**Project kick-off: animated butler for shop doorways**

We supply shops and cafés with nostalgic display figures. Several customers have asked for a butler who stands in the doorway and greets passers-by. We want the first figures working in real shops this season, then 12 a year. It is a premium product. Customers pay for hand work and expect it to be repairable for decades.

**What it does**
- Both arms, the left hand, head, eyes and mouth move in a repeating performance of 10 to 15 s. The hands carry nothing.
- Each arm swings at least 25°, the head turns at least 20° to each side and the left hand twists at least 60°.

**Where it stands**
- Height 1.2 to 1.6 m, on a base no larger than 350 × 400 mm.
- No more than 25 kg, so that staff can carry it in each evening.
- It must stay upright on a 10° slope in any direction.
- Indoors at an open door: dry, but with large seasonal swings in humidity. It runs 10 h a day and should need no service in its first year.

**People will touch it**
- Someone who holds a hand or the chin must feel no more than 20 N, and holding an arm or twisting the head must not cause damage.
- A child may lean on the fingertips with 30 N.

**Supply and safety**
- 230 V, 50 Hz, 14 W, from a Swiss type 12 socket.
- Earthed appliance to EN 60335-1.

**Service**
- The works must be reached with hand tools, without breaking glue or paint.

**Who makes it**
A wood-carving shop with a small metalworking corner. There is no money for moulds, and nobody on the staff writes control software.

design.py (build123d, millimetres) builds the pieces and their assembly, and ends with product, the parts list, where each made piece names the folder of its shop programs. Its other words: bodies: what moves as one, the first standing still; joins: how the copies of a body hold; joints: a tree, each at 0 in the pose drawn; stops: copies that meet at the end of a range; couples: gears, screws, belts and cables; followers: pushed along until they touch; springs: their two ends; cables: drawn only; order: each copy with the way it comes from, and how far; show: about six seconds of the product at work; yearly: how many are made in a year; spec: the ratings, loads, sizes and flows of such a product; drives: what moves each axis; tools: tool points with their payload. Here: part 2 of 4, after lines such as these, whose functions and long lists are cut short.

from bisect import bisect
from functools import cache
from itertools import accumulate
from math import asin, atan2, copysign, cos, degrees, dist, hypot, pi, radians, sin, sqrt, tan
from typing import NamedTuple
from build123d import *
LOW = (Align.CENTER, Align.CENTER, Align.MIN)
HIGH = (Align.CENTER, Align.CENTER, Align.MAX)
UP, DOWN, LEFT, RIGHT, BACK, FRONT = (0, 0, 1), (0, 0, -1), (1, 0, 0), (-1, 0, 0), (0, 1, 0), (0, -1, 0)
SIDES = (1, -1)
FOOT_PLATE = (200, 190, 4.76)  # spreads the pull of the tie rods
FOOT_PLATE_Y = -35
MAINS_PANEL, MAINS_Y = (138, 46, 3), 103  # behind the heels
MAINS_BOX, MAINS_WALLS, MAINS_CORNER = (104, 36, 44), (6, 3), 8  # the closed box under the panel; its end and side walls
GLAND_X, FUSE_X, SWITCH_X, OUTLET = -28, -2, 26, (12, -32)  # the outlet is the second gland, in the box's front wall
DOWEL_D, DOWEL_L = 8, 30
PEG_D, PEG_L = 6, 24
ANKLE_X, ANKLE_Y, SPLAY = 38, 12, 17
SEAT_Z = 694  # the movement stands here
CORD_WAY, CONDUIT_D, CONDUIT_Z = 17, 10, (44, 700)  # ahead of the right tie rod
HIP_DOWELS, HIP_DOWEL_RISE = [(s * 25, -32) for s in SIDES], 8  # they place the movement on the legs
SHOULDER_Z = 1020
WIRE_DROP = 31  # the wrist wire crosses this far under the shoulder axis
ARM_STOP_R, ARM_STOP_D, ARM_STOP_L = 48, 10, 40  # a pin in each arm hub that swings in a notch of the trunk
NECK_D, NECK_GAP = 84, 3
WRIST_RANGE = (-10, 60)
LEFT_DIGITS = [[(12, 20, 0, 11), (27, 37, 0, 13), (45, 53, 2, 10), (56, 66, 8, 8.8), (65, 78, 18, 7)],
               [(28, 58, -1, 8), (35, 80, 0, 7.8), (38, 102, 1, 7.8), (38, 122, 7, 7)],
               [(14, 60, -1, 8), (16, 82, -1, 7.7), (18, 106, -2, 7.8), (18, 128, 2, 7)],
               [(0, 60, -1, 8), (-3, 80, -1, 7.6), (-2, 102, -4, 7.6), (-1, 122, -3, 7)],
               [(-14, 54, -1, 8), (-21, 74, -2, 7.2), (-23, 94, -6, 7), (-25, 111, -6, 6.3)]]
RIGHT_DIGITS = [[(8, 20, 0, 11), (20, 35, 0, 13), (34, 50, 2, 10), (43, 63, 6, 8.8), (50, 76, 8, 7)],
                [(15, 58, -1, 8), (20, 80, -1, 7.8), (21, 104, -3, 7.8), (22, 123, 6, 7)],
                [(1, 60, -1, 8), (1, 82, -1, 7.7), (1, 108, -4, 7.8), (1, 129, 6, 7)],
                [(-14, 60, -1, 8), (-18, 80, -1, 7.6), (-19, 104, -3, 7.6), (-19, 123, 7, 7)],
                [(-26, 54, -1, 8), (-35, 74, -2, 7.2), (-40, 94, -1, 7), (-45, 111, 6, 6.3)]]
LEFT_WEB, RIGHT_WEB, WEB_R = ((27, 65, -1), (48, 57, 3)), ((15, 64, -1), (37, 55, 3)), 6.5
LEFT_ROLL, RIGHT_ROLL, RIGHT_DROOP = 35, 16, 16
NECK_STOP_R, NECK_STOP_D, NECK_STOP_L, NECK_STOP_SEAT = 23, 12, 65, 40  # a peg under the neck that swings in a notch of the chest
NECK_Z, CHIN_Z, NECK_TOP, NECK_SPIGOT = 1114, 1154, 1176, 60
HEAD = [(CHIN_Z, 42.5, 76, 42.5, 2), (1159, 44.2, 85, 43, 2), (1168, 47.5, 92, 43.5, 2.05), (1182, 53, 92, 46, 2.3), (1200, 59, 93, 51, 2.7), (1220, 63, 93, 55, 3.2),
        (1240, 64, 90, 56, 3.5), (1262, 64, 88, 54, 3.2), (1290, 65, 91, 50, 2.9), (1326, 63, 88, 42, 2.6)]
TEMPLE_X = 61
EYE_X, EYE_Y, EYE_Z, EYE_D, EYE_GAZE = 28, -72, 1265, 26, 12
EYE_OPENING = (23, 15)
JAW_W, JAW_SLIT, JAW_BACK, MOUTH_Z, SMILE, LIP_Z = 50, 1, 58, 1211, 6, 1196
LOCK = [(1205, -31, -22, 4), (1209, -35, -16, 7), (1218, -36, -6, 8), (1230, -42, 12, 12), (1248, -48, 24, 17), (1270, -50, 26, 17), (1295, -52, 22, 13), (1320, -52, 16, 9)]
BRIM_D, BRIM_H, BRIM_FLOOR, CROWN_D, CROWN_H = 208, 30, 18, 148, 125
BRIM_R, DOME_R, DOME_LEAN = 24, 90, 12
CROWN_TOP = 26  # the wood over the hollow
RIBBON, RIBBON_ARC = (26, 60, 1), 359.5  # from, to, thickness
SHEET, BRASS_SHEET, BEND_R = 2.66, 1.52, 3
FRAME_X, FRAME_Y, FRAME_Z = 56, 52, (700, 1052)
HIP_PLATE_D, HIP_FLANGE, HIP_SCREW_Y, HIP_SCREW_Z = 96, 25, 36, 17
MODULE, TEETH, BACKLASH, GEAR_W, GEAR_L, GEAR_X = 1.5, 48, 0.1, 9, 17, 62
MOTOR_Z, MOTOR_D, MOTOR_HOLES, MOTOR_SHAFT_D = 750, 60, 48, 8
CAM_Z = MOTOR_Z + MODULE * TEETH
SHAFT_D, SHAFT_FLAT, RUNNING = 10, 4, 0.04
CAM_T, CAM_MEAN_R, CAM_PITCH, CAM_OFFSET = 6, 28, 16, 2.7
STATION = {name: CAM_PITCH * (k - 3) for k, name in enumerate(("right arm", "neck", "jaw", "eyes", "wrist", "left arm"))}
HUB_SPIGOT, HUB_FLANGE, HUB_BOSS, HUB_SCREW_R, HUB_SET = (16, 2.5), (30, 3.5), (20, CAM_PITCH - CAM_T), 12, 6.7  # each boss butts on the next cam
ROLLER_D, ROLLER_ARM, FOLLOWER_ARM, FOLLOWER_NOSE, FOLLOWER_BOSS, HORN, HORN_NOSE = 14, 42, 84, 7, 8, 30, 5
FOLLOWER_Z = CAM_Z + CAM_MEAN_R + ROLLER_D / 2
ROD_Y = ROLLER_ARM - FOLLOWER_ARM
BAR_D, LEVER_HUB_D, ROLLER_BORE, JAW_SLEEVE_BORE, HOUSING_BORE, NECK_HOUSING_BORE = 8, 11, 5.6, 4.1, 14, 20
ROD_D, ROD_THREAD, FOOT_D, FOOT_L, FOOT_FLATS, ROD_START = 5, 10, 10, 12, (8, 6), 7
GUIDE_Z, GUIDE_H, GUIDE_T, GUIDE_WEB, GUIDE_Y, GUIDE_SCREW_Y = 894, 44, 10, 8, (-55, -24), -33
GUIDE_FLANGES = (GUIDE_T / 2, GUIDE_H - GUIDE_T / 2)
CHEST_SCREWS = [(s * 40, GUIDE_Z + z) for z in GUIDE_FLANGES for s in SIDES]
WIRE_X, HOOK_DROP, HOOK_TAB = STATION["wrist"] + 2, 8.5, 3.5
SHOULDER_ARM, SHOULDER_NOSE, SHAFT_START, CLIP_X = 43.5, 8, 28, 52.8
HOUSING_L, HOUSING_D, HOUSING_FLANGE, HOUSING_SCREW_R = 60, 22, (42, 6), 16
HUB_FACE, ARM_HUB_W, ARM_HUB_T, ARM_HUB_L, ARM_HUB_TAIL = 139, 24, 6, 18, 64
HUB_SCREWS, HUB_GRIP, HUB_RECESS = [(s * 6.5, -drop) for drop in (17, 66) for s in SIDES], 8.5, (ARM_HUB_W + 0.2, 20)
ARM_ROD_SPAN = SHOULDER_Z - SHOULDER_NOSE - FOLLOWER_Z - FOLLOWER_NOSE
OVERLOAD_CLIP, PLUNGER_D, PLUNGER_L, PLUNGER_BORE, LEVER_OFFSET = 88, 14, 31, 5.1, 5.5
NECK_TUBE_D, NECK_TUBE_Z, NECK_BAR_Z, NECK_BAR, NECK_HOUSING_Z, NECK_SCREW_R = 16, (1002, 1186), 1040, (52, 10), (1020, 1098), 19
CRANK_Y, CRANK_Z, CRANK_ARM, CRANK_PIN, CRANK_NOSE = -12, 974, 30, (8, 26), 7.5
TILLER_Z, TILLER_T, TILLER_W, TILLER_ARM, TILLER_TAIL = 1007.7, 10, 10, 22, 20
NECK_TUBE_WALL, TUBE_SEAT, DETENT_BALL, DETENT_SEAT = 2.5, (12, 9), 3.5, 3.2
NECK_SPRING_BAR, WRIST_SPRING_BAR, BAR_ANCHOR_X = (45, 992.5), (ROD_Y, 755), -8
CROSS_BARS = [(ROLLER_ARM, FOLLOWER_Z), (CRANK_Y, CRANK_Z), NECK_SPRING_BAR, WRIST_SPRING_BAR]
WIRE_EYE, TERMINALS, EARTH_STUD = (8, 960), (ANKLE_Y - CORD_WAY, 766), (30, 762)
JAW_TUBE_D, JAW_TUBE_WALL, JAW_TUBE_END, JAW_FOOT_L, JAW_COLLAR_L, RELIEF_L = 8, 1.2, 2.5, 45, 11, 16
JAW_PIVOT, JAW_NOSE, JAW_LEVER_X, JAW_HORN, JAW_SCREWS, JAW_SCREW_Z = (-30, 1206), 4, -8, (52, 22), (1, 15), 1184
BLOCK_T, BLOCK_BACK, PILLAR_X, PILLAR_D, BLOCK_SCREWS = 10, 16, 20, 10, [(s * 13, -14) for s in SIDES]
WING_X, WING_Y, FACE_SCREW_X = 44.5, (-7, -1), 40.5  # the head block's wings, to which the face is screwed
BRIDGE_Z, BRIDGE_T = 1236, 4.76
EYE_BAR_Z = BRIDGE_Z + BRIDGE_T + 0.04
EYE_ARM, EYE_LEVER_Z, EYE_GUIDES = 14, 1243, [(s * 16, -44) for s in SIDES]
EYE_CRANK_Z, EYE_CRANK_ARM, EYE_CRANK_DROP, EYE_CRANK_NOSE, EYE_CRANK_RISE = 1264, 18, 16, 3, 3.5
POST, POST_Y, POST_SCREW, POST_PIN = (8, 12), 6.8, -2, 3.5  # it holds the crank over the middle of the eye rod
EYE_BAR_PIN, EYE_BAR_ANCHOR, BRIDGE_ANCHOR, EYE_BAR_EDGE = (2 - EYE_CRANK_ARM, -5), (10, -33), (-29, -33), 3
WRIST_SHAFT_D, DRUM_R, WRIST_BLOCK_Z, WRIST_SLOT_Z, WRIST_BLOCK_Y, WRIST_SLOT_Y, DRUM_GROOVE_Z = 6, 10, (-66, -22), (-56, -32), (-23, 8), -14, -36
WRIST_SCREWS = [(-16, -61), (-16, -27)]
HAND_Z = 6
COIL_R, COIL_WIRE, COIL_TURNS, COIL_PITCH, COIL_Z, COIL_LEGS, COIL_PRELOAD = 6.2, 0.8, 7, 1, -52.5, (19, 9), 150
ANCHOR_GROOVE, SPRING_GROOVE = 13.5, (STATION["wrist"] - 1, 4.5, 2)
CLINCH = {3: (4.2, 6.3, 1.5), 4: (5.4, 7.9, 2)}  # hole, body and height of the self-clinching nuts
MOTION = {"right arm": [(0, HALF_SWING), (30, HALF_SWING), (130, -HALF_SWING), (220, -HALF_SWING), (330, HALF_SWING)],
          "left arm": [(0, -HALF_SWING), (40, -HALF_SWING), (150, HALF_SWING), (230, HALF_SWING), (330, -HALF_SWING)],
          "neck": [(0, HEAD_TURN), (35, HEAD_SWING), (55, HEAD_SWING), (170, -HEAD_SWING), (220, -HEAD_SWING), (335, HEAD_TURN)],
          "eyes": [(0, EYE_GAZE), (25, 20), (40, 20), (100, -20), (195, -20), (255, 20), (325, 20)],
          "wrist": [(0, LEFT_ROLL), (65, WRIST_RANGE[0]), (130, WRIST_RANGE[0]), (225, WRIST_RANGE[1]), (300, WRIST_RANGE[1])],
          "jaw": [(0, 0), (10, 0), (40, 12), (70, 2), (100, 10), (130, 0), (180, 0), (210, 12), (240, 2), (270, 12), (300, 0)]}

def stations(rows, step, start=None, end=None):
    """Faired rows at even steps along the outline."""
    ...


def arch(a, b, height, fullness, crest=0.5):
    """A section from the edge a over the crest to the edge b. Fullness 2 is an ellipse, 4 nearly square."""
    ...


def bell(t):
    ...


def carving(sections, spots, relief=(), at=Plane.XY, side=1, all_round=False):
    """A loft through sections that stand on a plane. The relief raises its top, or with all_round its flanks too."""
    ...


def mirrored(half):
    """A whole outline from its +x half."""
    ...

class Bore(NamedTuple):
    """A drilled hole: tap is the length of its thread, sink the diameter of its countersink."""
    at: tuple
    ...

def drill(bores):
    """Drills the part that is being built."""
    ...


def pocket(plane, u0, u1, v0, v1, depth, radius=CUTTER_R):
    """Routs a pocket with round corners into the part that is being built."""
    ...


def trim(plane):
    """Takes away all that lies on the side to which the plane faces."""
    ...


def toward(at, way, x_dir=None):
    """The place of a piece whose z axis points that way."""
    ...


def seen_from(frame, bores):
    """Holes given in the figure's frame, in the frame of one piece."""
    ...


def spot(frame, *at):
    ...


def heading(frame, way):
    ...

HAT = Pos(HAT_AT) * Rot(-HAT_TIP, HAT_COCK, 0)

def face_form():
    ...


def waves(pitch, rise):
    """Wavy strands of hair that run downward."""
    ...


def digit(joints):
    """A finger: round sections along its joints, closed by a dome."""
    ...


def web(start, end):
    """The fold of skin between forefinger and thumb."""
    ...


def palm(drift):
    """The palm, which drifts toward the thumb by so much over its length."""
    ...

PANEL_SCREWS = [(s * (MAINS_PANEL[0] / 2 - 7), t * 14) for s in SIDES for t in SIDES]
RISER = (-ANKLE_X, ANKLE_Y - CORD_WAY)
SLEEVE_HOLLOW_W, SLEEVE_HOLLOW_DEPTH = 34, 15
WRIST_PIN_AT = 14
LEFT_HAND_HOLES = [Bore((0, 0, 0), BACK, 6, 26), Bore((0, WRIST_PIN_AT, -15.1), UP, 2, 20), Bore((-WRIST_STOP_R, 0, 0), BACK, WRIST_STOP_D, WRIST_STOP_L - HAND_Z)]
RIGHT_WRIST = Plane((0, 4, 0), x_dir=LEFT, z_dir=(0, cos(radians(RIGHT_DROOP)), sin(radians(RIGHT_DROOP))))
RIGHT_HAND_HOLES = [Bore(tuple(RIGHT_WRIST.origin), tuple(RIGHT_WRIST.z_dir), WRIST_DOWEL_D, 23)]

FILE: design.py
def make_left_hand():
    with BuildPart() as hand:  # palm up, fingers along y
        add(palm(8))
        for joints in LEFT_DIGITS:
            add(digit(joints))
        add(web(*LEFT_WEB))
        mirror(about=Plane.YZ, mode=Mode.REPLACE)
        drill(LEFT_HAND_HOLES)
    return hand.part


def make_right_hand():
    with BuildPart() as hand:
        add(palm(-7))
        for joints in RIGHT_DIGITS:
            add(digit(joints))
        add(web(*RIGHT_WEB))
        trim(Plane(RIGHT_WRIST.origin, z_dir=-RIGHT_WRIST.z_dir))
        drill(RIGHT_HAND_HOLES)
    return hand.part


# ================================================================ head and hat
HEAD_ROOM = [(34, NECK_TOP, 66, 32), (47, 1222, 62, 24)]  # half width, floor, depth in the face and in the back
EYE_ROOM = (36, 1232, 1282, 77)  # half width, from, to, depth
WING_RECESS = (WING_X + 1.5, NECK_TOP - 1, NECK_TOP + BLOCK_T + 1)  # half width, from, to; its floor squares the face to the works
HEAD_SCREWS = [(s * 45, 1204) for s in SIDES]
HAT_PEGS = [(s * 24, -52) for s in SIDES]
HAT_SCREWS = [Pos(s * 18, 70, 0) * Rot(55, 0, 0) * Pos(0, 0, -16) for s in SIDES]  # pocket screws under the brim
HAT_PILOTS = [Bore(spot(at, 0, 0, 0), heading(at, UP), 2.3, 31) for at in HAT_SCREWS]
BRIM_HOLES = [*(Bore((*at, 0), UP, PEG_D, BRIM_FLOOR - 3) for at in HAT_PEGS), *(b._replace(at=spot(at, 0, 0, 13), depth=18) for b, at in zip(HAT_PILOTS, HAT_SCREWS))]
FACE_HOLES = [*(Bore((x, 0, z), FRONT, 2.3, 18) for x, z in HEAD_SCREWS), *(Bore((s * FACE_SCREW_X, WING_Y[0], NECK_TOP + BLOCK_T / 2), FRONT, 2, 15) for s in SIDES),
              *seen_from(HAT.inverse(), [Bore((*at, 0), DOWN, PEG_D, PEG_L / 2 - 1) for at in HAT_PEGS])]
HEAD_BACK_HOLES = [*(bore for x, z in HEAD_SCREWS for bore in (Bore((x, 44, z), FRONT, 10, 30), Bore((x, 14, z), FRONT, 3.8, 14, sink=7.2))),
                   *seen_from(HAT.inverse(), [bore for b, at in zip(HAT_PILOTS, HAT_SCREWS)
                                              for bore in (b._replace(at=spot(at, 0, 0, -45), d=10, depth=45), b._replace(d=3.8, depth=20, sink=7.2))])]
JAW_HOLES = [Bore((x, -JAW_BACK, JAW_SCREW_Z), FRONT, 2, 15) for x in JAW_SCREWS]
NECK_HOLES = [*(Bore((*at, NECK_TOP - NECK_Z), DOWN, 2.6, 21) for at in BLOCK_SCREWS), Bore((0, -NECK_STOP_R, 0), UP, NECK_STOP_D, NECK_STOP_SEAT)]
TEETH_Y, TEETH_R, TOOTH_W, TOOTH_H = -93, 34, 6, 6.5


def smile(z, half_width, radius):
    """The outline of all that lies under a lip's edge."""
    with BuildSketch(Plane.XZ, mode=Mode.PRIVATE) as outline:
        with BuildLine():
            ThreePointArc((-half_width, z + SMILE), (0, z), (half_width, z + SMILE))
            Polyline((half_width, z + SMILE), (half_width, CHIN_Z - 20), (-half_width, CHIN_Z - 20), (-half_width, z + SMILE))
        make_face()
        fillet(outline.vertices().group_by(Axis.Y)[-1], radius)
    return outline.sketch


def head_seats(side):
    """What face and back of the head share: the hat's seat, the temples, the hollow and the neck's socket."""
    trim(Plane(HAT))
    for s in SIDES:
        trim(Plane((s * TEMPLE_X, 0, EYE_Z), z_dir=(s, 0, 0)))
    for half, floor, front, back in HEAD_ROOM:
        pocket(Plane.XZ, -half, half, floor, 1400, front if side > 0 else -back, 7.5)
    add(Solid.make_cylinder(NECK_SPIGOT / 2 + 0.1, NECK_TOP - CHIN_Z + 15, Plane.XY.offset(CHIN_Z - 5)), mode=Mode.SUBTRACT)


def make_head_front():
    with BuildPart() as face:
        add(face_form())
        head_seats(1)
        pocket(Plane.XZ, -EYE_ROOM[0], *EYE_ROOM, 7.5)
        pocket(Plane.XZ, -WING_RECESS[0], *WING_RECESS, -WING_Y[0], 3.2)
        extrude(smile(MOUTH_Z, JAW_W / 2 + JAW_SLIT, 5), amount=120, both=True, mode=Mode.SUBTRACT)
        with Locations(*(toward((s * EYE_X, EYE_Y, EYE_Z), BACK) for s in SIDES)):
            add(eye_socket(), mode=Mode.SUBTRACT)
        with BuildSketch(Plane.XZ.offset(-EYE_Y)):
            with Locations(*((s * EYE_X, EYE_Z) for s in SIDES)):
                Ellipse(EYE_OPENING[0] / 2, EYE_OPENING[1] / 2)
        extrude(amount=30, mode=Mode.SUBTRACT)
        drill(FACE_HOLES)
    return face.part


def eye_socket():
    r = EYE_D / 2 + 0.8
    with BuildPart(mode=Mode.PRIVATE) as socket:
        with BuildSketch(Plane.XZ):
            with BuildLine():
                CenterArc((0, 0), r, -90, 90)
                Polyline((r, 0), (r, 20), (0, 20), (0, -r))
            make_face()
        revolve(axis=Axis.Z)
    return socket.part


def make_head_back():
    def hair(x, z):
        return waves(12, 0.9)(x, z) * (1 - bell(max(z - 1185, 0) / 20))

    with BuildPart() as head:
        add(carving([arch((-half, z), (half, z), depth, min(fullness, 2.2)) for z, half, _, depth, fullness in stations(HEAD, 4)], 72, [hair], Plane.XZ, -1))
        head_seats(-1)
        drill(HEAD_BACK_HOLES)
    return head.part


def lock_at(side):
    return Pos(side * TEMPLE_X, 0, 0) * Plane.YZ.location


def side_lock(side):
    """The hair over one temple, with the ear's lobe under it."""
    def hair(y, z):
        return waves(8, 0.8)(y, z) * (1 - bell(max(z - 1218, 0) / 12))

    with BuildPart() as lock:
        add(carving([arch((front, z), (back, z), thickness, 2.6, 0.42) for z, front, back, thickness in stations(LOCK, 2)], 60, [hair], side=side))
        trim(Plane(lock_at(side).inverse() * HAT))
    return lock.part


def make_left_hair():
    return side_lock(1)


def make_right_hair():
    return side_lock(-1)


def make_jaw():
    with BuildPart() as jaw:
        add(face_form())
        extrude(Pos(0, -JAW_BACK, 0) * smile(LIP_Z, JAW_W / 2, 2), amount=60, dir=FRONT, mode=Mode.INTERSECT)
        drill(JAW_HOLES)
    return jaw.part


def tooth_row(half_width, way):
    """Eight teeth on a gum plate that lies on the curve of a lip; they point up (1) or down (-1)."""
    bow = (half_width ** 2 + SMILE ** 2) / (2 * SMILE)
    with BuildPart() as row:
        with BuildSketch(Plane.XZ):
            with Locations((0, bow)):
                Circle(bow + 0.8 - 0.8 * way)
                Circle(bow - 0.8 - 0.8 * way, mode=Mode.SUBTRACT)
        extrude(amount=-20)
        with Locations((0, TEETH_R, 0)):
            Cylinder(TEETH_R - 1, 30, mode=Mode.INTERSECT)
        Box(40, 60, 30, mode=Mode.INTERSECT)
        for k in range(8):
            turn = (k - 3.5) * (TOOTH_W - 0.2) / (TEETH_R - 1)
            x, y = (TEETH_R - 2.5) * sin(turn), TEETH_R - (TEETH_R - 2.5) * cos(turn)
            with BuildPart(mode=Mode.PRIVATE) as tooth:
                Box(TOOTH_W - 1, 5, TOOTH_H - 1)
                fillet(tooth.edges(), 1.4)
            with Locations(Pos(0, y, bow) * Rot(0, -degrees(asin(x / bow)), 0) * Pos(0, 0, way * (TOOTH_H / 2 - 0.2) - bow) * Rot(0, 0, degrees(turn))):
                add(tooth.part)
    return row.part


def make_upper_teeth():
    return tooth_row(JAW_W / 2 + JAW_SLIT, -1)


def make_lower_teeth():
    return tooth_row(JAW_W / 2, 1)


def make_neck():
    with BuildPart() as neck:
        Cylinder(NECK_D / 2, CHIN_Z - NECK_Z, align=LOW)
        Cylinder(NECK_SPIGOT / 2, NECK_TOP - NECK_Z, align=LOW)
        chamfer(neck.edges().sort_by(Axis.Z)[-1], 1)
        Hole(8.25)
        drill(NECK_HOLES)
    return neck.part


def make_hat_brim():
    r, crown = BRIM_D / 2, CROWN_D / 2
    with BuildPart() as brim:
        with BuildSketch(Plane.XZ):
            with BuildLine():
                Polyline((crown + 8, BRIM_FLOOR), (crown + 0.1, BRIM_FLOOR), (crown + 0.1, BRIM_FLOOR - 3), (20, BRIM_FLOOR - 3), (20, 0), (r - BRIM_R, 0))
                RadiusArc((r - BRIM_R, 0), (r, BRIM_R), -BRIM_R)
                Line((r, BRIM_R), (r, BRIM_H - 2))
                RadiusArc((r, BRIM_H - 2), (r - 2, BRIM_H), -2)
                Line((r - 2, BRIM_H), (r - 6, BRIM_H))
                RadiusArc((r - 6, BRIM_H), (crown + 8, BRIM_FLOOR), 24)
            make_face()
        revolve(axis=Axis.Z)
        drill(BRIM_HOLES)
    return brim.part


def make_hat_crown():
    r, foot = CROWN_D / 2, BRIM_FLOOR - 3
    with BuildPart() as crown:
        with BuildSketch(Plane.XZ):
            with BuildLine():  # hollow inside
                Polyline((0, CROWN_H), (0, CROWN_H - CROWN_TOP), (r - 36, CROWN_H - CROWN_TOP), (r - 12, CROWN_H - 60), (r - 12, foot), (r, foot), (r, RIBBON[1]))
                shoulder = JernArc((r, RIBBON[1]), (-tan(radians(DOME_LEAN)), 1), DOME_R, 30)
                TangentArc(shoulder @ 1, (0, CROWN_H), tangent=shoulder % 1)
            make_face()
        revolve(axis=Axis.Z)
    return crown.part


def make_hat_ribbon():
    with BuildPart() as ribbon:
        with BuildSketch(Plane.XZ):
            with Locations((CROWN_D / 2, RIBBON[0])):
                Rectangle(RIBBON[2], RIBBON[1] - RIBBON[0], align=Align.MIN)
        revolve(axis=Axis.Z, revolution_arc=RIBBON_ARC)
    return ribbon.part


# ================================================================ from each axis back to its cam
def axis_angle(name, turn=0.0):
    keys = [*MOTION[name], (360, MOTION[name][0][1])]
    k = bisect([key[0] for key in keys], turn % 360) - 1
    (t0, a0), (t1, a1) = keys[k], keys[k + 1]
    return a0 + (a1 - a0) * (1 - cos(pi * (turn % 360 - t0) / (t1 - t0))) / 2


def swing(arm, offset, rise):
    """The angle at which a lever's end, set off square to its arm, has risen so far."""
    return degrees(asin((offset + rise) / hypot(arm, offset)) - atan2(offset, arm))


def neck_crank_angle(head):
    return swing(CRANK_PIN[1], CRANK_PIN[0], -TILLER_ARM * sin(radians(head)))


def eye_bar_shift(gaze):
    return -EYE_ARM * tan(radians(gaze))


JAW_HALF_LIFT = -JAW_PIVOT[0] * sin(radians(6))


def lift(name, turn=0.0):
    """How far the rod or wire of that axis stands over the middle of its stroke."""
    angle = axis_angle(name, turn)
    if name == "neck":
        return CRANK_ARM * sin(radians(neck_crank_angle(angle)))
    if name == "eyes":
        return eye_bar_shift(angle) * EYE_CRANK_ARM / EYE_CRANK_DROP
    if name == "jaw":
        return -JAW_PIVOT[0] * sin(radians(angle)) - JAW_HALF_LIFT
    if name == "wrist":
        return -DRUM_R * radians(angle - sum(WRIST_RANGE) / 2)
    return SHOULDER_ARM * sin(radians(angle))


def follower_angle(name, turn=0.0):
    return swing(ROLLER_ARM if name in ("jaw", "eyes") else FOLLOWER_ARM, HORN * (name == "jaw"), lift(name, turn))


def cam_outline(name):
    """The roller's path round the cam, less the roller's radius."""
    def roller(turn):
        a = radians(follower_angle(name, turn))
        return Vector(ROLLER_ARM * (1 - cos(a)), FOLLOWER_Z - CAM_Z + ROLLER_ARM * sin(a)).rotate(Axis.Z, -turn)

    return [roller(t) + (roller(t + 0.01) - roller(t - 0.01)).normalized().cross(Vector(UP)) * ROLLER_D / 2 for t in range(0, 360, 2)]


def lever_outline(bosses, width):
    """Round bosses (x, y, radius) joined one to the next by bars."""
    with BuildSketch(mode=Mode.PRIVATE) as outline:
        for (x0, y0, _), (x1, y1, _) in zip(bosses, bosses[1:]):
            with Locations(((x0 + x1) / 2, (y0 + y1) / 2)):
                Rectangle(hypot(x1 - x0, y1 - y0), width, rotation=degrees(atan2(y1 - y0, x1 - x0)))
        for x, y, radius in bosses:
            with Locations((x, y)):
                Circle(radius)
    return outline.sketch


def through(x, y, d, thickness, **how):
    return Bore((x, y, thickness), DOWN, d, thickness, **how)


def ring_of(radius, angles):
    return [(radius * cos(radians(a)), radius * sin(radians(a))) for a in angles]


def groove(z, d, width, shaft_d):
    with Locations((0, 0, z)):
        add(Solid.make_cylinder(shaft_d, width) - Solid.make_cylinder(d / 2, width), mode=Mode.SUBTRACT)


def flat_along(z0, z1, from_axis):
    """Mills a flat on the +y side of a shaft."""
    with Locations((0, from_axis, z0)):
        Box(20, 10, z1 - z0, align=(Align.CENTER, Align.MIN, Align.MIN), mode=Mode.SUBTRACT)


def break_ends(part, size=0.5):
    ends = part.edges().filter_by(GeomType.CIRCLE).group_by(Axis.Z)
    chamfer(ends[0] + ends[-1], size)


# ================================================================ frame
HOUSING_SCREWS = ring_of(HOUSING_SCREW_R, (30, 150, 270))
NECK_BAR_SCREWS = [(s * 18, NECK_BAR_Z + NECK_BAR[1] / 2) for s in SIDES]
FRAME_SCREWS = [*((s * HIP_SCREW_Y, SEAT_Z + HIP_SCREW_Z) for s in SIDES), *NECK_BAR_SCREWS, *CROSS_BARS]
GUIDE_BAR_SCREWS = [(GUIDE_SCREW_Y, GUIDE_Z + z) for z in GUIDE_FLANGES]
FRAME_DOWEL = (3, 10)
GUIDE_DOWELS = [(GUIDE_Y[1] - GUIDE_WEB / 2, GUIDE_Z + GUIDE_H / 2 + s * 9) for s in SIDES]
NECK_BAR_DOWELS = [(y / 2, z) for y, z in NECK_BAR_SCREWS]
# Of each pair of dowels (ISO 2338, 3 m6) one slips into a round hole of the plate, and the other into a slot that points at that hole
DOWEL_SEAT_D, DOWEL_SLOT_PLAY = 3.03, 0.5  # the play lies along the slot, to each side
DOWEL_PAIRS = [GUIDE_DOWELS, NECK_BAR_DOWELS]
DOWEL_SEATS = [through(*hole, DOWEL_SEAT_D, SHEET, ream=True) for hole, _ in DOWEL_PAIRS]
DOWEL_SLOTS = [Pos(slot) * Rot(0, 0, degrees(atan2(hole[1] - slot[1], hole[0] - slot[0]))) for hole, slot in DOWEL_PAIRS]
MOTOR_SCREWS = [(s * MOTOR_HOLES / 2, MOTOR_Z + t * MOTOR_HOLES / 2) for s in SIDES for t in SIDES]
TERMINAL_SCREWS = [(TERMINALS[0] + s * 15, TERMINALS[1]) for s in SIDES]
CAMSHAFT_SEAT = through(0, CAM_Z, 13, SHEET, ream=True)
LEFT_PLATE_HOLES = [CAMSHAFT_SEAT, *(through(*at, CLINCH[4][0], SHEET) for at in MOTOR_SCREWS)]
RIGHT_PLATE_HOLES = [CAMSHAFT_SEAT, *(through(*at, CLINCH[3][0], SHEET) for at in TERMINAL_SCREWS), through(*EARTH_STUD, CLINCH[4][0], SHEET)]
HIP_PLATE_HOLES = [Bore((s * FRAME_X, t * HIP_SCREW_Y, HIP_SCREW_Z), (-s, 0, 0), CLINCH[4][0], SHEET) for s in SIDES for t in SIDES]
HIP_PLATE_CUTS = [*((s * ANKLE_X, ANKLE_Y, 11) for s in SIDES), *((*at, DOWEL_D + 0.2) for at in HIP_DOWELS)]
PLUG_WAY, PLUG_WAY_AT = (12, 19, 3), (RISER[0], RISER[1] - 3)  # the movement lifts off over its plug
GUIDED = ("right arm", "neck", "left arm")
GUIDE_BAR_HOLES = [*(through(STATION[name], ROD_Y, 7, GUIDE_H, ream=True) for name in GUIDED),
                   *(Bore((WIRE_X, ROD_Y, z), way, 6, GUIDE_T, tap=GUIDE_T) for z, way in ((GUIDE_H, DOWN), (0, UP))),
                   *(Bore((s * FRAME_X, y, z - GUIDE_Z), (-s, 0, 0), 3, 8.5, tap=7) for s in SIDES for y, z in GUIDE_BAR_SCREWS),
                   *(Bore((s * FRAME_X, y, z - GUIDE_Z), (-s, 0, 0), FRAME_DOWEL[0], 8, ream=True) for s in SIDES for y, z in GUIDE_DOWELS),
                   *(Bore((x, GUIDE_Y[0], z - GUIDE_Z), BACK, 4.5, GUIDE_Y[1] - GUIDE_Y[0]) for x, z in CHEST_SCREWS)]
NECK_HOUSING_SCREWS = ring_of(NECK_SCREW_R, (0, 120, 240))
NECK_BAR_HOLES = [*(through(*at, 4, NECK_BAR[1], tap=NECK_BAR[1]) for at in NECK_HOUSING_SCREWS),
                  *(Bore((s * FRAME_X, y, NECK_BAR[1] / 2), (-s, 0, 0), FRAME_DOWEL[0], 8, ream=True) for s in SIDES for y, _ in NECK_BAR_DOWELS),
                  *(Bore((s * FRAME_X, y, NECK_BAR[1] / 2), (-s, 0, 0), 4, 12, tap=9) for s in SIDES for y, _ in NECK_BAR_SCREWS)]
CROSS_BAR_HOLES = [Bore((0, 0, s * FRAME_X), (0, 0, -s), 4, 12, tap=9) for s in SIDES]
SPRING_BAR_HOLES = [*CROSS_BAR_HOLES, Bore((0, BAR_D / 2, BAR_ANCHOR_X), FRONT, 3, BAR_D)]
LID_SCREWS = [(s * (MAINS_BOX[0] - MAINS_WALLS[0]) / 2, 0) for s in SIDES]
MAINS_PANEL_HOLES = [*(through(*at, 3.4, MAINS_PANEL[2], sink=6.2) for at in PANEL_SCREWS), *(Bore((*at, -MAINS_BOX[2]), UP, 2.3, 12) for at in LID_SCREWS),
                     *(through(x, 0, 12.3, MAINS_PANEL[2]) for x in (GLAND_X, FUSE_X)),  # M12 gland and 5 x 20 fuse holder
                     Bore((OUTLET[0], -MAINS_BOX[1] / 2, OUTLET[1]), BACK, 12.3, MAINS_WALLS[1])]


def make_foot_plate():
    with BuildPart() as plate:
        with BuildSketch():
            with Locations((0, FOOT_PLATE_Y)):
                RectangleRounded(*FOOT_PLATE[:2], 8)
            with Locations(*((s * ANKLE_X, ANKLE_Y) for s in SIDES)):
                Circle(5.5, mode=Mode.SUBTRACT)
            with Locations(RISER):
                Circle(CONDUIT_D / 2 + 0.25, mode=Mode.SUBTRACT)
        extrude(amount=FOOT_PLATE[2])
    return plate.part


def make_mains_panel():
    length, width, depth = MAINS_BOX
    with BuildPart() as panel:  # panel and back box in one piece: no live tag faces wood, and the walls take the cord's pull
        with BuildSketch():
            RectangleRounded(*MAINS_PANEL[:2], 4)
        extrude(amount=MAINS_PANEL[2])
        with BuildSketch():
            RectangleRounded(length, width, MAINS_CORNER)
            RectangleRounded(length - 2 * MAINS_WALLS[0], width - 2 * MAINS_WALLS[1], 5, mode=Mode.SUBTRACT)
        extrude(amount=-depth)
        with Locations((SWITCH_X, 0, MAINS_PANEL[2])):  # the standard 20.2 cut-out of a round rocker
            Hole(10.1)
        drill(MAINS_PANEL_HOLES)
    return panel.part


def make_mains_lid():
    with BuildPart() as lid:
        with BuildSketch():
            RectangleRounded(*MAINS_BOX[:2], MAINS_CORNER)
            with Locations(*LID_SCREWS):
                Circle(1.6, mode=Mode.SUBTRACT)
        extrude(amount=MAINS_PANEL[2])
    return lid.part


def make_hip_plate():
    with BuildPart() as plate:
        with BuildSketch(Plane.XZ) as section:
            Polygon(*mirrored([(FRAME_X, 0), (FRAME_X, HIP_FLANGE), (FRAME_X - SHEET, HIP_FLANGE), (FRAME_X - SHEET, SHEET)]), align=None)
            fillet(section.vertices().group_by(Axis.Y)[1], BEND_R)
            fillet(section.vertices().group_by(Axis.Y)[0], BEND_R + SHEET)
        extrude(amount=HIP_PLATE_D / 2, both=True)
        for x, y, d in HIP_PLATE_CUTS:
            with Locations((x, y, SHEET)):
                Hole(d / 2)
        with BuildSketch():
            with Locations(PLUG_WAY_AT):
                RectangleRounded(*PLUG_WAY)
        extrude(amount=SHEET, mode=Mode.SUBTRACT)
        drill(HIP_PLATE_HOLES)
    return plate.part


def side_plate(cuts, bores):
    with BuildPart() as plate:
        with BuildSketch():
            with Locations((0, sum(FRAME_Z) / 2)):
                RectangleRounded(2 * FRAME_Y, FRAME_Z[1] - FRAME_Z[0], 6)
            with Locations((14, 910)):  # a window on the feet of eye rod and jaw tube
                RectangleRounded(48, 62, 10, mode=Mode.SUBTRACT)
            for places, d in [(FRAME_SCREWS, 4.5), (GUIDE_BAR_SCREWS, 3.4), ([(0, SHOULDER_Z)], HOUSING_D + 0.2), ([(y, SHOULDER_Z + z) for y, z in HOUSING_SCREWS], 4.5), *cuts]:
                with Locations(*places):
                    Circle(d / 2, mode=Mode.SUBTRACT)
            with Locations(*DOWEL_SLOTS):
                SlotCenterToCenter(2 * DOWEL_SLOT_PLAY, DOWEL_SEAT_D, mode=Mode.SUBTRACT)
        extrude(amount=SHEET)
        drill(bores + DOWEL_SEATS)
    return plate.part


def make_left_plate():
    return side_plate([([(0, MOTOR_Z)], 16.2), ([WIRE_EYE], 11)], LEFT_PLATE_HOLES)


def make_right_plate():
    return side_plate([], RIGHT_PLATE_HOLES)

def make_guide_bar():
    with BuildPart() as bar:  # one channel, so that both bushes of a rod are reamed in line
        with Locations((0, sum(GUIDE_Y) / 2, 0)):
            Box(2 * FRAME_X, GUIDE_Y[1] - GUIDE_Y[0], GUIDE_H, align=LOW)
        with Locations((0, sum(GUIDE_Y) / 2 - GUIDE_WEB, GUIDE_T)):
            Box(2 * FRAME_X, GUIDE_Y[1] - GUIDE_Y[0], GUIDE_H - 2 * GUIDE_T, align=LOW, mode=Mode.SUBTRACT)
        drill(GUIDE_BAR_HOLES)
    return bar.part


def make_neck_bar():
    with BuildPart() as bar:
        Box(2 * FRAME_X, *NECK_BAR, align=LOW)
        Hole(14.1)
        drill(NECK_BAR_HOLES)
    return bar.part


def make_cross_bar():
    with BuildPart() as bar:
        Cylinder((BAR_D - RUNNING) / 2, 2 * FRAME_X)
        break_ends(bar, 0.4)
        drill(CROSS_BAR_HOLES)
    return bar.part


def make_spring_bar():
    with BuildPart() as bar:  # a cross bar with a groove for a spring's hook and a hole for an anchor pin
        Cylinder(BAR_D / 2, 2 * FRAME_X)
        break_ends(bar, 0.4)
        groove(*SPRING_GROOVE, BAR_D)
        drill(SPRING_BAR_HOLES)
    return bar.part


# ================================================================ gears, cams and followers
CAMSHAFT_X = (-GEAR_X, GEAR_X + GEAR_L)
CAM_CLIP_X = 53.3
CAM_GROOVES = (-CAM_CLIP_X - 1.05, CAM_CLIP_X - 0.05)
GEAR_BOSS, GEAR_SET = 20, GEAR_L - 4
GEAR_HOLES = [Bore((0, GEAR_BOSS / 2, GEAR_SET), FRONT, 4, 7, tap=7)]
HUB_HOLES = [*(through(s * HUB_SCREW_R, 0, 3, HUB_FLANGE[1], tap=HUB_FLANGE[1]) for s in SIDES), Bore((0, HUB_BOSS[0] / 2, HUB_SET), FRONT, 4, 6, tap=6)]
CAM_HOLES = [*(Bore((s * HUB_SCREW_R, 0, 0), UP, 3.4, CAM_T, sink=6.8) for s in SIDES), Bore((0, 18, 0), UP, 2, 2)]  # the last is the timing mark
FOLLOWER_HOLES = [through(0, 0, LEVER_HUB_D, SHEET, ream=True), through(-ROLLER_ARM, 0, 4, SHEET, tap=SHEET)]


def gear_blank():
    with BuildPart() as blank:
        Cylinder(MODULE * (TEETH + 2) / 2, GEAR_W, align=LOW)
        Cylinder(GEAR_BOSS / 2, GEAR_L, align=LOW)
        Hole(MOTOR_SHAFT_D / 2)
    return blank.part


def make_gear():
    pitch_r, pressure = MODULE * TEETH / 2, radians(20)

    def flank(r):
        roll = sqrt(max((r / (pitch_r * cos(pressure))) ** 2 - 1, 0))
        return (pi * MODULE / 2 - BACKLASH) / (2 * pitch_r) + tan(pressure) - pressure - roll + atan2(roll, 1)

    radii = [pitch_r - 1.25 * MODULE, pitch_r, pitch_r + MODULE]
    with BuildPart() as gear:
        with BuildSketch():
            with BuildLine():
                flanks = [[(r * cos(2 * pi * k / TEETH + s * flank(r)), r * sin(2 * pi * k / TEETH + s * flank(r))) for r in radii[::-s]] for k in range(TEETH) for s in (-1, 1)]
                for this, following in zip(flanks, flanks[1:] + flanks[:1]):
                    ThreePointArc(*this)
                    Line(this[-1], following[0])
            make_face()
        extrude(amount=GEAR_W)
        Cylinder(GEAR_BOSS / 2, GEAR_L, align=LOW)
        Hole(MOTOR_SHAFT_D / 2)
        drill(GEAR_HOLES)
    return gear.part


CAMSHAFT_FLATS = [(-50, 50, SHAFT_FLAT), (GEAR_X + 4, CAMSHAFT_X[1] + 1, MOTOR_SHAFT_D / 2 - 0.5)]


def make_camshaft():
    with BuildPart() as shaft:
        Cylinder((SHAFT_D - RUNNING) / 2, 2 * GEAR_X)
        Cylinder((MOTOR_SHAFT_D - 0.02) / 2, CAMSHAFT_X[1], align=LOW)
        break_ends(shaft)
        for z in CAM_GROOVES:  # DIN 6799 size 8
            groove(z, 8, 1.1, SHAFT_D)
        for flat in CAMSHAFT_FLATS:
            flat_along(*flat)
    return shaft.part


def make_hub():
    with BuildPart() as hub:  # carries a cam or a shoulder lever
        Cylinder(HUB_SPIGOT[0] / 2 - 0.05, HUB_SPIGOT[1], align=HIGH)
        for d, length in (HUB_FLANGE, HUB_BOSS):
            Cylinder(d / 2, length, align=LOW)
        Hole(SHAFT_D / 2)
        break_ends(hub, 0.4)
        drill(HUB_HOLES)
    return hub.part


def disc_cam(name):
    with BuildPart() as cam:
        with BuildSketch():
            with BuildLine():
                Spline(*cam_outline(name), periodic=True)
            make_face()
            Circle(HUB_SPIGOT[0] / 2, mode=Mode.SUBTRACT)
        extrude(amount=CAM_T, dir=UP)
        drill(CAM_HOLES)
    return cam.part


def make_right_arm_cam():
    return disc_cam("right arm")


def make_left_arm_cam():
    return disc_cam("left arm")


def make_neck_cam():
    return disc_cam("neck")


def make_jaw_cam():
    return disc_cam("jaw")


def make_eyes_cam():
    return disc_cam("eyes")


def make_wrist_cam():
    return disc_cam("wrist")


def make_follower():
    with BuildPart() as follower:
        with BuildSketch():
            add(lever_outline([(0, 0, 9.5), (-FOLLOWER_ARM, 0, FOLLOWER_NOSE)], 10))
            with BuildLine():  # a pad for the eye rod, on top only: below, the lever stays clear of the cam
                pad = CenterArc((-ROLLER_ARM, 0), FOLLOWER_BOSS, 0, 180)
                Line(pad @ 1, pad @ 0)
            make_face()
            with Locations((-FOLLOWER_ARM, -HOOK_DROP / 2)):
                SlotCenterToCenter(HOOK_DROP, 2 * HOOK_TAB, rotation=90)
            with Locations((-FOLLOWER_ARM, 0)):  # for a wire's anchor bolt
                Circle(2.1, mode=Mode.SUBTRACT)
            with Locations((-FOLLOWER_ARM, -HOOK_DROP)):  # for a spring's hook
                Circle(1.4, mode=Mode.SUBTRACT)
        extrude(amount=SHEET)
        drill(FOLLOWER_HOLES)
    return follower.part


def make_jaw_follower():
    with BuildPart() as follower:  # its horn reaches up past the foot of the eye rod
        extrude(lever_outline([(0, 0, 9.5), (-ROLLER_ARM, 0, HORN_NOSE), (-ROLLER_ARM, HORN, HORN_NOSE)], 9), amount=SHEET)
        drill(FOLLOWER_HOLES)
    return follower.part


def make_lever_hub():
    with BuildPart() as hub:  # pressed into a lever; the hubs space the levers on their axle
        Cylinder(LEVER_HUB_D / 2 + 0.02, (CAM_PITCH + SHEET) / 2 - 0.05, align=HIGH)
        Cylinder(6.5, (CAM_PITCH - SHEET) / 2 - 0.05, align=LOW)
        Hole(BAR_D / 2)
        break_ends(hub, 0.4)
    return hub.part


def make_roller():
    with BuildPart() as roller:
        Cylinder(ROLLER_D / 2, 5.7, align=LOW)
        break_ends(roller, 0.3)
        Hole(ROLLER_BORE / 2)
    return roller.part


# ================================================================ push rods
FOOT_HOLES = [Bore((0, 0, FOOT_L), DOWN, ROD_D, 9, tap=7)]
ARM_ROD_L = ARM_ROD_SPAN + 3 - ROD_START
NECK_ROD_SPAN = CRANK_Z - CRANK_NOSE - FOLLOWER_Z - FOLLOWER_NOSE
EYE_ROD_SPAN = EYE_CRANK_Z - EYE_CRANK_NOSE - FOLLOWER_Z - FOLLOWER_BOSS
SEAT_GROOVE, PLUNGER_GROOVE = (OVERLOAD_CLIP - ROD_START, 4, 0.8), (ARM_ROD_SPAN - ROD_START, 3.2, 0.65)  # DIN 6799 sizes 4 and 3.2
OVERLOAD_SEAT = OVERLOAD_CLIP + 1.9
JAW_TUBE_Z = (FOLLOWER_Z + HORN + HORN_NOSE + lift("jaw"), JAW_PIVOT[1] - JAW_NOSE)
JAW_TUBE_GROOVES = [(-0.95, 7, 0.95), (JAW_FOOT_L + RELIEF_L, 7, 0.95)]  # DIN 6799 size 7
JAW_DISC_HOLES = [Bore((0, 8, 7), FRONT, 3, 5, tap=5)]


def make_rod_foot():
    with BuildPart() as foot:  # screwed on and locked by a nut, it sets the rod's length
        Cylinder(FOOT_D / 2, FOOT_L, align=LOW)
        break_ends(foot, 0.4)
        with Locations(*((0, s * (FOOT_FLATS[0] + FOOT_D) / 2, FOOT_L) for s in SIDES)):  # flats for an 8 mm spanner
            Box(FOOT_D, FOOT_D, FOOT_FLATS[1], align=HIGH, mode=Mode.SUBTRACT)
        drill(FOOT_HOLES)
    return foot.part


def plain_rod(length):
    with BuildPart() as rod:
        Cylinder(ROD_D / 2, length, align=LOW)
        break_ends(rod)
    return rod.part


def make_arm_rod():
    with BuildPart() as rod:
        add(plain_rod(ARM_ROD_L))
        groove(*SEAT_GROOVE, ROD_D)
        groove(*PLUNGER_GROOVE, ROD_D)
    return rod.part


def make_neck_rod():
    return plain_rod(NECK_ROD_SPAN - 2 * ROD_START)


def make_eye_rod():
    return plain_rod(EYE_ROD_SPAN - 2 * ROD_START)


def make_plunger():
    with BuildPart() as plunger:  # if the arm is held down, the rod rises through it for its whole stroke, beside the lever
        Cylinder(4.2, PLUNGER_L, align=LOW)
        with Locations((0, 0, PLUNGER_L)):
            Cylinder(PLUNGER_D / 2, 4, align=HIGH)
        break_ends(plunger, 0.4)
        Hole(PLUNGER_BORE / 2)
    return plunger.part


def make_jaw_tube():
    with BuildPart() as tube:
        with Locations((0, 0, -JAW_TUBE_END)):
            Cylinder(JAW_TUBE_D / 2, round(JAW_TUBE_Z[1] - JAW_TUBE_Z[0] + JAW_TUBE_END - 2), align=LOW)
        Hole(JAW_TUBE_D / 2 - JAW_TUBE_WALL)
        break_ends(tube, 0.4)
        for place in JAW_TUBE_GROOVES:
            groove(*place, JAW_TUBE_D)
    return tube.part


def jaw_disc(d, thickness, boss_d, length):
    with BuildPart() as disc:  # round, so that the head can turn without working the jaw
        Cylinder(d / 2, thickness, align=LOW)
        Cylinder(boss_d / 2, length, align=LOW)
        Hole(JAW_TUBE_D / 2 + 0.05)
        break_ends(disc, 0.4)
    return disc.part


def make_jaw_foot():
    return jaw_disc(39, 4, 14, JAW_FOOT_L)  # slides up the tube if a finger is under the chin; its long bore keeps the horn from cocking it


def make_jaw_collar():
    with BuildPart() as collar:
        add(jaw_disc(23, 3, 16, JAW_COLLAR_L))
        drill(JAW_DISC_HOLES)
    return collar.part


# ================================================================ shoulders
HOUSING_HOLES = [Bore((*at, 0), UP, 4, HOUSING_FLANGE[1], tap=HOUSING_FLANGE[1]) for at in HOUSING_SCREWS]
ARM_HUB_SET, STOP_BOSS = -12, (18, 12)
ARM_HUB_HOLES = [Bore((0, 0, -ARM_HUB_L), UP, SHAFT_D, ARM_HUB_L, sink=11, ream=True), Bore((0, -ARM_STOP_R, -STOP_BOSS[1]), UP, ARM_STOP_D, STOP_BOSS[1], sink=11),
                 Bore((0, -WIRE_DROP, -ARM_HUB_T), UP, 6, ARM_HUB_T, tap=ARM_HUB_T), *(Bore((*at, -ARM_HUB_T), UP, 4, ARM_HUB_T, tap=ARM_HUB_T) for at in HUB_SCREWS),
                 Bore((0, 10, ARM_HUB_SET), FRONT, 5, 6.5, tap=6.5)]
SHOULDER_FLATS = [(SHAFT_START + 2, CLIP_X - 3, SHAFT_FLAT), (HUB_FACE + ARM_HUB_SET - 5, HUB_FACE - 4, SHAFT_FLAT)]


def make_shoulder_housing():
    with BuildPart() as housing:
        with Locations((0, 0, -SHEET)):
            Cylinder(HOUSING_D / 2, HOUSING_L + SHEET, align=LOW)
        Cylinder(HOUSING_FLANGE[0] / 2, HOUSING_FLANGE[1], align=LOW)
        Hole(HOUSING_BORE / 2)  # H7 for two 10 x 14 bushes
        break_ends(housing)
        drill(HOUSING_HOLES)
    return housing.part


def make_shoulder_shaft():
    with BuildPart() as shaft:
        with Locations((0, 0, SHAFT_START)):
            Cylinder((SHAFT_D - RUNNING) / 2, HUB_FACE - 1 - SHAFT_START, align=LOW)
        break_ends(shaft)
        groove(CLIP_X - 0.05, 8, 1.1, SHAFT_D)  # DIN 6799 size 8
        for flat in SHOULDER_FLATS:
            flat_along(*flat)
    return shaft.part


def make_shoulder_lever():
    with BuildPart() as lever:
        with BuildSketch():
            add(lever_outline([(0, 0, 17), (-SHOULDER_ARM, 0, SHOULDER_NOSE)], 10))
            Circle(HUB_SPIGOT[0] / 2 + 0.1, mode=Mode.SUBTRACT)
            with PolarLocations(HUB_SCREW_R, 2):
                Circle(1.7, mode=Mode.SUBTRACT)
        extrude(amount=SHEET)
    return lever.part


def make_arm_hub():
    with BuildPart() as hub:  # its tail carries the stop pin, and spreads a push on the hand over the sleeve
        with BuildSketch():
            SlotCenterPoint((0, -ARM_HUB_TAIL / 2), (0, 0), ARM_HUB_W)
        extrude(amount=-ARM_HUB_T)
        Cylinder(10, ARM_HUB_L, align=HIGH)
        with Locations((0, -ARM_STOP_R, 0)):
            Cylinder(STOP_BOSS[0] / 2, STOP_BOSS[1], align=HIGH)
        drill(ARM_HUB_HOLES)
    return hub.part


# ================================================================ neck
NECK_FLANGE_Z = NECK_BAR_Z + NECK_BAR[1]
NECK_HOUSING_HOLES = [Bore((*at, 0), UP, 4.5, 4) for at in NECK_HOUSING_SCREWS]
NECK_CRANK_HOLES = [through(0, 0, LEVER_HUB_D, SHEET, ream=True), through(*CRANK_PIN, 4, SHEET, ream=True)]
TILLER_HOLES = [through(0, 0, NECK_TUBE_D, TILLER_T, ream=True), through(-TILLER_ARM, 0, 4, TILLER_T, ream=True), through(TILLER_TAIL, 0, 3, TILLER_T),
                Bore((0, 15, TILLER_T / 2), FRONT, 6, 8, tap=8)]
HEAD_BLOCK_HOLES = [through(0, 0, NECK_TUBE_D, BLOCK_T, ream=True), *(through(*at, 4.4, BLOCK_T, sink=8.2) for at in BLOCK_SCREWS),
                    *(Bore((s * PILLAR_X, JAW_PIVOT[0], 0), UP, 4.5, BLOCK_T, sink=9.2) for s in SIDES),
                    *(Bore((s * FACE_SCREW_X, WING_Y[1], BLOCK_T / 2), FRONT, 3.4, WING_Y[1] - WING_Y[0], sink=6.2) for s in SIDES),
                    Bore((0, BLOCK_BACK, BLOCK_T / 2), FRONT, 5, 9, tap=9), Bore((JAW_LEVER_X + BRASS_SHEET / 2, BLOCK_BACK, BLOCK_T / 2), FRONT, 3, 8)]
NECK_TUBE_L, NECK_TUBE_R, NECK_TUBE_FLAT = NECK_TUBE_Z[1] - NECK_TUBE_Z[0], (NECK_TUBE_D - RUNNING) / 2, NECK_TUBE_D / 2 - 0.6
NECK_TUBE_FLATS = [(NECK_TUBE_L - BLOCK_T + 1.5, NECK_TUBE_L - 1.5, NECK_TUBE_FLAT)]  # for the head block's set screw
NECK_TUBE_HOLES = [Bore((0, NECK_TUBE_R, TILLER_Z + TILLER_T / 2 - NECK_TUBE_Z[0]), FRONT, 2, 3, sink=DETENT_SEAT)]  # the seat of the tiller's ball
NECK_TUBE_GROOVE = (TILLER_Z - 1.1 - NECK_TUBE_Z[0], 15.2, 1.1)  # DIN 471 size 16


def make_neck_housing():
    with BuildPart() as housing:
        with Locations((0, 0, NECK_HOUSING_Z[0] - NECK_FLANGE_Z)):
            Cylinder(14, NECK_HOUSING_Z[1] - NECK_HOUSING_Z[0], align=LOW)
        Cylinder(24, 4, align=LOW)
        Hole(NECK_HOUSING_BORE / 2)  # H7 for two 16 x 20 bushes
        break_ends(housing)
        drill(NECK_HOUSING_HOLES)
    return housing.part


def make_neck_tube():
    d, depth = TUBE_SEAT
    with BuildPart() as tube:
        Cylinder(NECK_TUBE_R, NECK_TUBE_L, align=LOW)
        break_ends(tube, 0.4)
        Hole(NECK_TUBE_D / 2 - NECK_TUBE_WALL)
        for at, way in (((0, 0, 0), UP), ((0, 0, NECK_TUBE_L), DOWN)):  # drilled, and reamed H7 for two 8 x 12 bushes
            drill([Bore(at, way, d - 0.2, depth + 1), Bore(at, way, d, depth, sink=d + 0.6, flat=True)])
        groove(*NECK_TUBE_GROOVE, NECK_TUBE_D)
        flat_along(*NECK_TUBE_FLATS[0])
        drill(NECK_TUBE_HOLES)
    return tube.part


def make_neck_crank():
    with BuildPart() as crank:
        extrude(lever_outline([(-CRANK_ARM, 0, CRANK_NOSE), (0, 0, 9.5), (*CRANK_PIN, 5)], 8), amount=SHEET)
        drill(NECK_CRANK_HOLES)
    return crank.part


def make_tiller():
    with BuildPart() as tiller:
        with BuildSketch() as outline:
            Circle(15)
            with Locations(((TILLER_TAIL - TILLER_ARM) / 2, 0)):
                SlotCenterToCenter(TILLER_ARM + TILLER_TAIL, TILLER_W)
            fillet(outline.vertices().filter_by_position(Axis.X, -15, 15), 4)
        extrude(amount=TILLER_T)
        drill(TILLER_HOLES)
    return tiller.part


def make_head_block():
    with BuildPart() as block:
        with BuildSketch() as outline:
            Polygon(*mirrored([(PILLAR_X + 5.5, JAW_PIVOT[0] - 7), (PILLAR_X + 5.5, JAW_PIVOT[0] + 7), (PILLAR_X, WING_Y[0]), (WING_X, WING_Y[0]), (WING_X, WING_Y[1]),
                               (PILLAR_X - 2, WING_Y[1]), (14, BLOCK_BACK)]), align=None)
            fillet(outline.vertices().filter_by_position(Axis.X, -30, 30), 5)
        extrude(amount=BLOCK_T)
        drill(HEAD_BLOCK_HOLES)
    return block.part


# ================================================================ jaw and eye works
PILLAR_Z = NECK_TOP + BLOCK_T
PILLAR_L = BRIDGE_Z - PILLAR_Z
PILLAR_HOLES = [Bore((0, 0, 0), UP, 4, 12, tap=9), Bore((0, 0, PILLAR_L), DOWN, 4, 12, tap=9), Bore((PILLAR_D / 2, 0, JAW_PIVOT[1] - PILLAR_Z), RIGHT, 4, PILLAR_D, ream=True)]
JAW_FLANGE = (-JAW_BACK - JAW_PIVOT[0], JAW_SCREW_Z - JAW_PIVOT[1], 14, 29)  # from the pivot: its face, its middle; height, width
JAW_BEND_R = 1.5
JAW_KNEE = (JAW_HORN[0] - 10, JAW_HORN[1])  # the horn ends level, clear of the coils of its spring
JAW_LEVER_HOLES = [through(0, 0, 7, BRASS_SHEET), *(Bore((*JAW_FLANGE[:2], x - JAW_LEVER_X), LEFT, 3.4, BRASS_SHEET) for x in JAW_SCREWS)]
BRIDGE_HOLES = [*(through(s * EYE_X, EYE_Y, 3, BRIDGE_T, ream=True) for s in SIDES), *(through(s * PILLAR_X, JAW_PIVOT[0], 4.5, BRIDGE_T, sink=9.2) for s in SIDES),
                *(through(*at, 3, BRIDGE_T, tap=BRIDGE_T) for at in EYE_GUIDES), through(*BRIDGE_ANCHOR, 3, BRIDGE_T),
                through(-EYE_CRANK_ARM, POST_Y + POST_SCREW, 3.2, BRIDGE_T), through(-EYE_CRANK_ARM, POST_Y + POST_PIN, 2.05, BRIDGE_T)]
POST_L = EYE_CRANK_Z + 5 - BRIDGE_Z - BRIDGE_T
POST_HOLES = [Bore((0, POST_SCREW, 0), UP, 3, 10, tap=8), Bore((0, POST_PIN, 0), UP, 2.05, 6), Bore((0, -POST[1] / 2, POST_L - 5), BACK, 3, 9, tap=7)]
EYE_COLLAR = (3, 8, 5, 3)  # bore, outside, width, set screw
EYE_BAR_PINS = [*((s * EYE_X, EYE_Y + EYE_ARM) for s in SIDES), EYE_BAR_PIN]
EYE_BAR_HOLES = [through(*at, 2.05, BRASS_SHEET) for at in [*EYE_BAR_PINS, EYE_BAR_ANCHOR]]
EYE_CRANK_HOLES = [through(0, 0, 4.1, BRASS_SHEET, ream=True), through(0, -EYE_CRANK_DROP, 2.05, BRASS_SHEET)]
EYE_LEVER_HOLES = [through(0, 0, 3, BRASS_SHEET)]
STEM_GROOVE = (-1, 2.3, 0.65)  # from, diameter, width, for DIN 6799 size 2.3; the clip hangs 0.4 under the bridge, whose plate may be 0.2 over size


def make_pillar():
    with BuildPart() as pillar:
        Cylinder(PILLAR_D / 2, PILLAR_L, align=LOW)
        break_ends(pillar, 0.4)
        drill(PILLAR_HOLES)
    return pillar.part


def jaw_lever_cheek():
    """The flat part of the jaw lever, up to its bend."""
    y, z, height, _ = JAW_FLANGE
    with BuildSketch(mode=Mode.PRIVATE) as cheek:
        add(lever_outline([(y + 9, z + 2, 4), (y + 13, -3, 4), (0, 0, 7), (18, 7, 4), (-JAW_PIVOT[0], 8, 4), (*JAW_KNEE, 4), (*JAW_HORN, 4)], 7))
        add(lever_outline([(-JAW_PIVOT[0], 8, 4), (-JAW_PIVOT[0], 0, JAW_NOSE)], 7))
        with Locations((y + JAW_BEND_R + BRASS_SHEET, z)):
            Rectangle(10, height, align=(Align.MIN, Align.CENTER))
        with Locations(JAW_HORN):
            Circle(1.5, mode=Mode.SUBTRACT)
    return cheek.sketch


def make_jaw_lever():
    y, z, height, width = JAW_FLANGE
    outer = JAW_BEND_R + BRASS_SHEET
    with BuildPart() as lever:
        extrude(jaw_lever_cheek(), amount=BRASS_SHEET)
        with BuildSketch(Plane.XZ.offset(-z)):
            with Locations((y + outer, outer)):
                Circle(outer)
                Circle(JAW_BEND_R, mode=Mode.SUBTRACT)
                Rectangle(outer, outer, align=Align.MAX, mode=Mode.INTERSECT)
            with Locations((y, outer)):
                Rectangle(BRASS_SHEET, width - outer, align=Align.MIN)
        extrude(amount=height / 2, both=True)
        drill(JAW_LEVER_HOLES)
    return lever.part


def make_jaw_sleeve():
    with BuildPart() as sleeve:
        Cylinder(3.46, 2 * PILLAR_X - PILLAR_D - 0.4)
        break_ends(sleeve, 0.3)
        Hole(JAW_SLEEVE_BORE / 2)
    return sleeve.part


def make_eye_bridge():
    half, arm, end = EYE_X + 5.5, -EYE_CRANK_ARM, POST_Y + POST[1] / 2 + 2
    with BuildPart() as bridge:
        with BuildSketch() as outline:
            Polygon((-half, EYE_Y - 4), (half, EYE_Y - 4), (half, JAW_PIVOT[0] + 8), (arm + 6, JAW_PIVOT[0] + 8), (arm + 6, end), (arm - 6, end), (-half, JAW_PIVOT[0] + 8), align=None)
            fillet(outline.vertices(), 3)
            with Locations((0, -61)):
                RectangleRounded(40, 18, 4, mode=Mode.SUBTRACT)
        extrude(amount=BRIDGE_T)
        drill(BRIDGE_HOLES)
    return bridge.part


def make_crank_post():
    with BuildPart() as post:
        Box(*POST, POST_L, align=LOW)
        drill(POST_HOLES)
    return post.part


def make_eye_bar():
    half, (pin_x, pin_y), front = EYE_X + EYE_BAR_EDGE, EYE_BAR_PIN, EYE_Y + EYE_ARM - EYE_BAR_EDGE
    with BuildPart() as bar:  # its slots, pins and underside take white lithium grease at assembly
        with BuildSketch() as outline:
            Polygon((-half, front), (half, front), (half, -39), (14, -39), (14, -29), (pin_x + 4, -29), (pin_x + 4, pin_y + 3), (pin_x - 4, pin_y + 3), (pin_x - 4, -39), (-half, -39), align=None)
            fillet(outline.vertices(), 2)
            with Locations(*EYE_GUIDES):
                SlotCenterToCenter(12, 4.2, mode=Mode.SUBTRACT)
        extrude(amount=BRASS_SHEET)
        drill(EYE_BAR_HOLES)
    return bar.part


def make_eye_crank():
    with BuildPart() as crank:  # its arm passes over the rim of the rod's foot, and under the hat
        extrude(lever_outline([(0, -EYE_CRANK_DROP, 3), (0, 0, 4.5), (EYE_CRANK_ARM, EYE_CRANK_RISE, 3), (EYE_CRANK_ARM, 0, EYE_CRANK_NOSE)], 4.5), amount=BRASS_SHEET)
        drill(EYE_CRANK_HOLES)
    return crank.part


def make_eye_lever():
    with BuildPart() as lever:
        with BuildSketch():
            with Locations((0, EYE_ARM / 2)):
                RectangleRounded(7, EYE_ARM + 7, 1.5)
            with Locations((0, EYE_ARM + 3)):  # the fork for the bar's pin
                SlotCenterToCenter(8, 2.2, rotation=90, mode=Mode.SUBTRACT)
        extrude(amount=BRASS_SHEET)
        drill(EYE_LEVER_HOLES)
    return lever.part


def make_eye_stem():
    with BuildPart() as stem:
        with Locations((0, 0, -2.2)):
            Cylinder((3 - RUNNING) / 2, EYE_Z - BRIDGE_Z - 2, align=LOW)
        break_ends(stem, 0.3)
        with Locations((0, 0, BRIDGE_T + 0.04)):
            Cylinder(2.75, EYE_LEVER_Z - EYE_BAR_Z, align=LOW)
        groove(*STEM_GROOVE, 3)
    return stem.part


# ================================================================ wrist, in the frame of the forearm
WRIST_BLOCK_X = (-SLEEVE_HOLLOW_DEPTH, SLEEVE_HOLLOW_DEPTH - 1)
WRIST_BLOCK_HOLES = [Bore((0, 0, WRIST_BLOCK_Z[1]), DOWN, WRIST_SHAFT_D, WRIST_BLOCK_Z[1] - WRIST_BLOCK_Z[0], ream=True),
                     *(Bore((WRIST_BLOCK_X[1], y, z), RIGHT, 3.8, WRIST_BLOCK_X[1] - WRIST_BLOCK_X[0], sink=6.2) for y, z in WRIST_SCREWS),
                     Bore((-DRUM_R, WRIST_BLOCK_Y[0], DRUM_GROOVE_Z), BACK, 4.1, 5), Bore((-DRUM_R, WRIST_BLOCK_Y[0], DRUM_GROOVE_Z), BACK, 1.5, 10.5),
                     Bore((COIL_R, WRIST_BLOCK_Y[0], COIL_Z), BACK, 1.3, 10)]
DRUM_Z = (WRIST_SLOT_Z[0] + 0.2, -44, WRIST_SLOT_Z[1] - 0.2)
DRUM_PIN, DRUM_SET = (COIL_R + COIL_WIRE / 2 + 1, 4.5), -40.5
DRUM_HOLES = [Bore((0, DRUM_R + 1.5, DRUM_SET), FRONT, 3, 9.5, tap=9.5), Bore((*DRUM_PIN, DRUM_Z[1]), UP, 2.05, 5.5),
              Bore((DRUM_R - 1.5, -2, DRUM_Z[2]), DOWN, 3, 6)]  # the last takes the wire's nipple
WRIST_SHAFT_Z = (WRIST_BLOCK_Z[0], HAND_Z + 24)
WRIST_FLATS = [(DRUM_SET - 4, DRUM_SET + 4, 2.5)]
WRIST_SHAFT_HOLES = [Bore(spot(Rot(0, 0, LEFT_ROLL), 0, 3, HAND_Z + WRIST_PIN_AT), heading(Rot(0, 0, LEFT_ROLL), FRONT), 2, WRIST_SHAFT_D, ream=True)]


def make_wrist_block():
    with BuildPart() as block:
        with Locations((WRIST_BLOCK_X[0], WRIST_BLOCK_Y[0], WRIST_BLOCK_Z[0])):
            Box(*(high - low for low, high in (WRIST_BLOCK_X, WRIST_BLOCK_Y, WRIST_BLOCK_Z)), align=Align.MIN)
        pocket(Plane.YZ.offset(-20), WRIST_SLOT_Y, 20, *WRIST_SLOT_Z, 40, 3)
        drill(WRIST_BLOCK_HOLES)
    return block.part
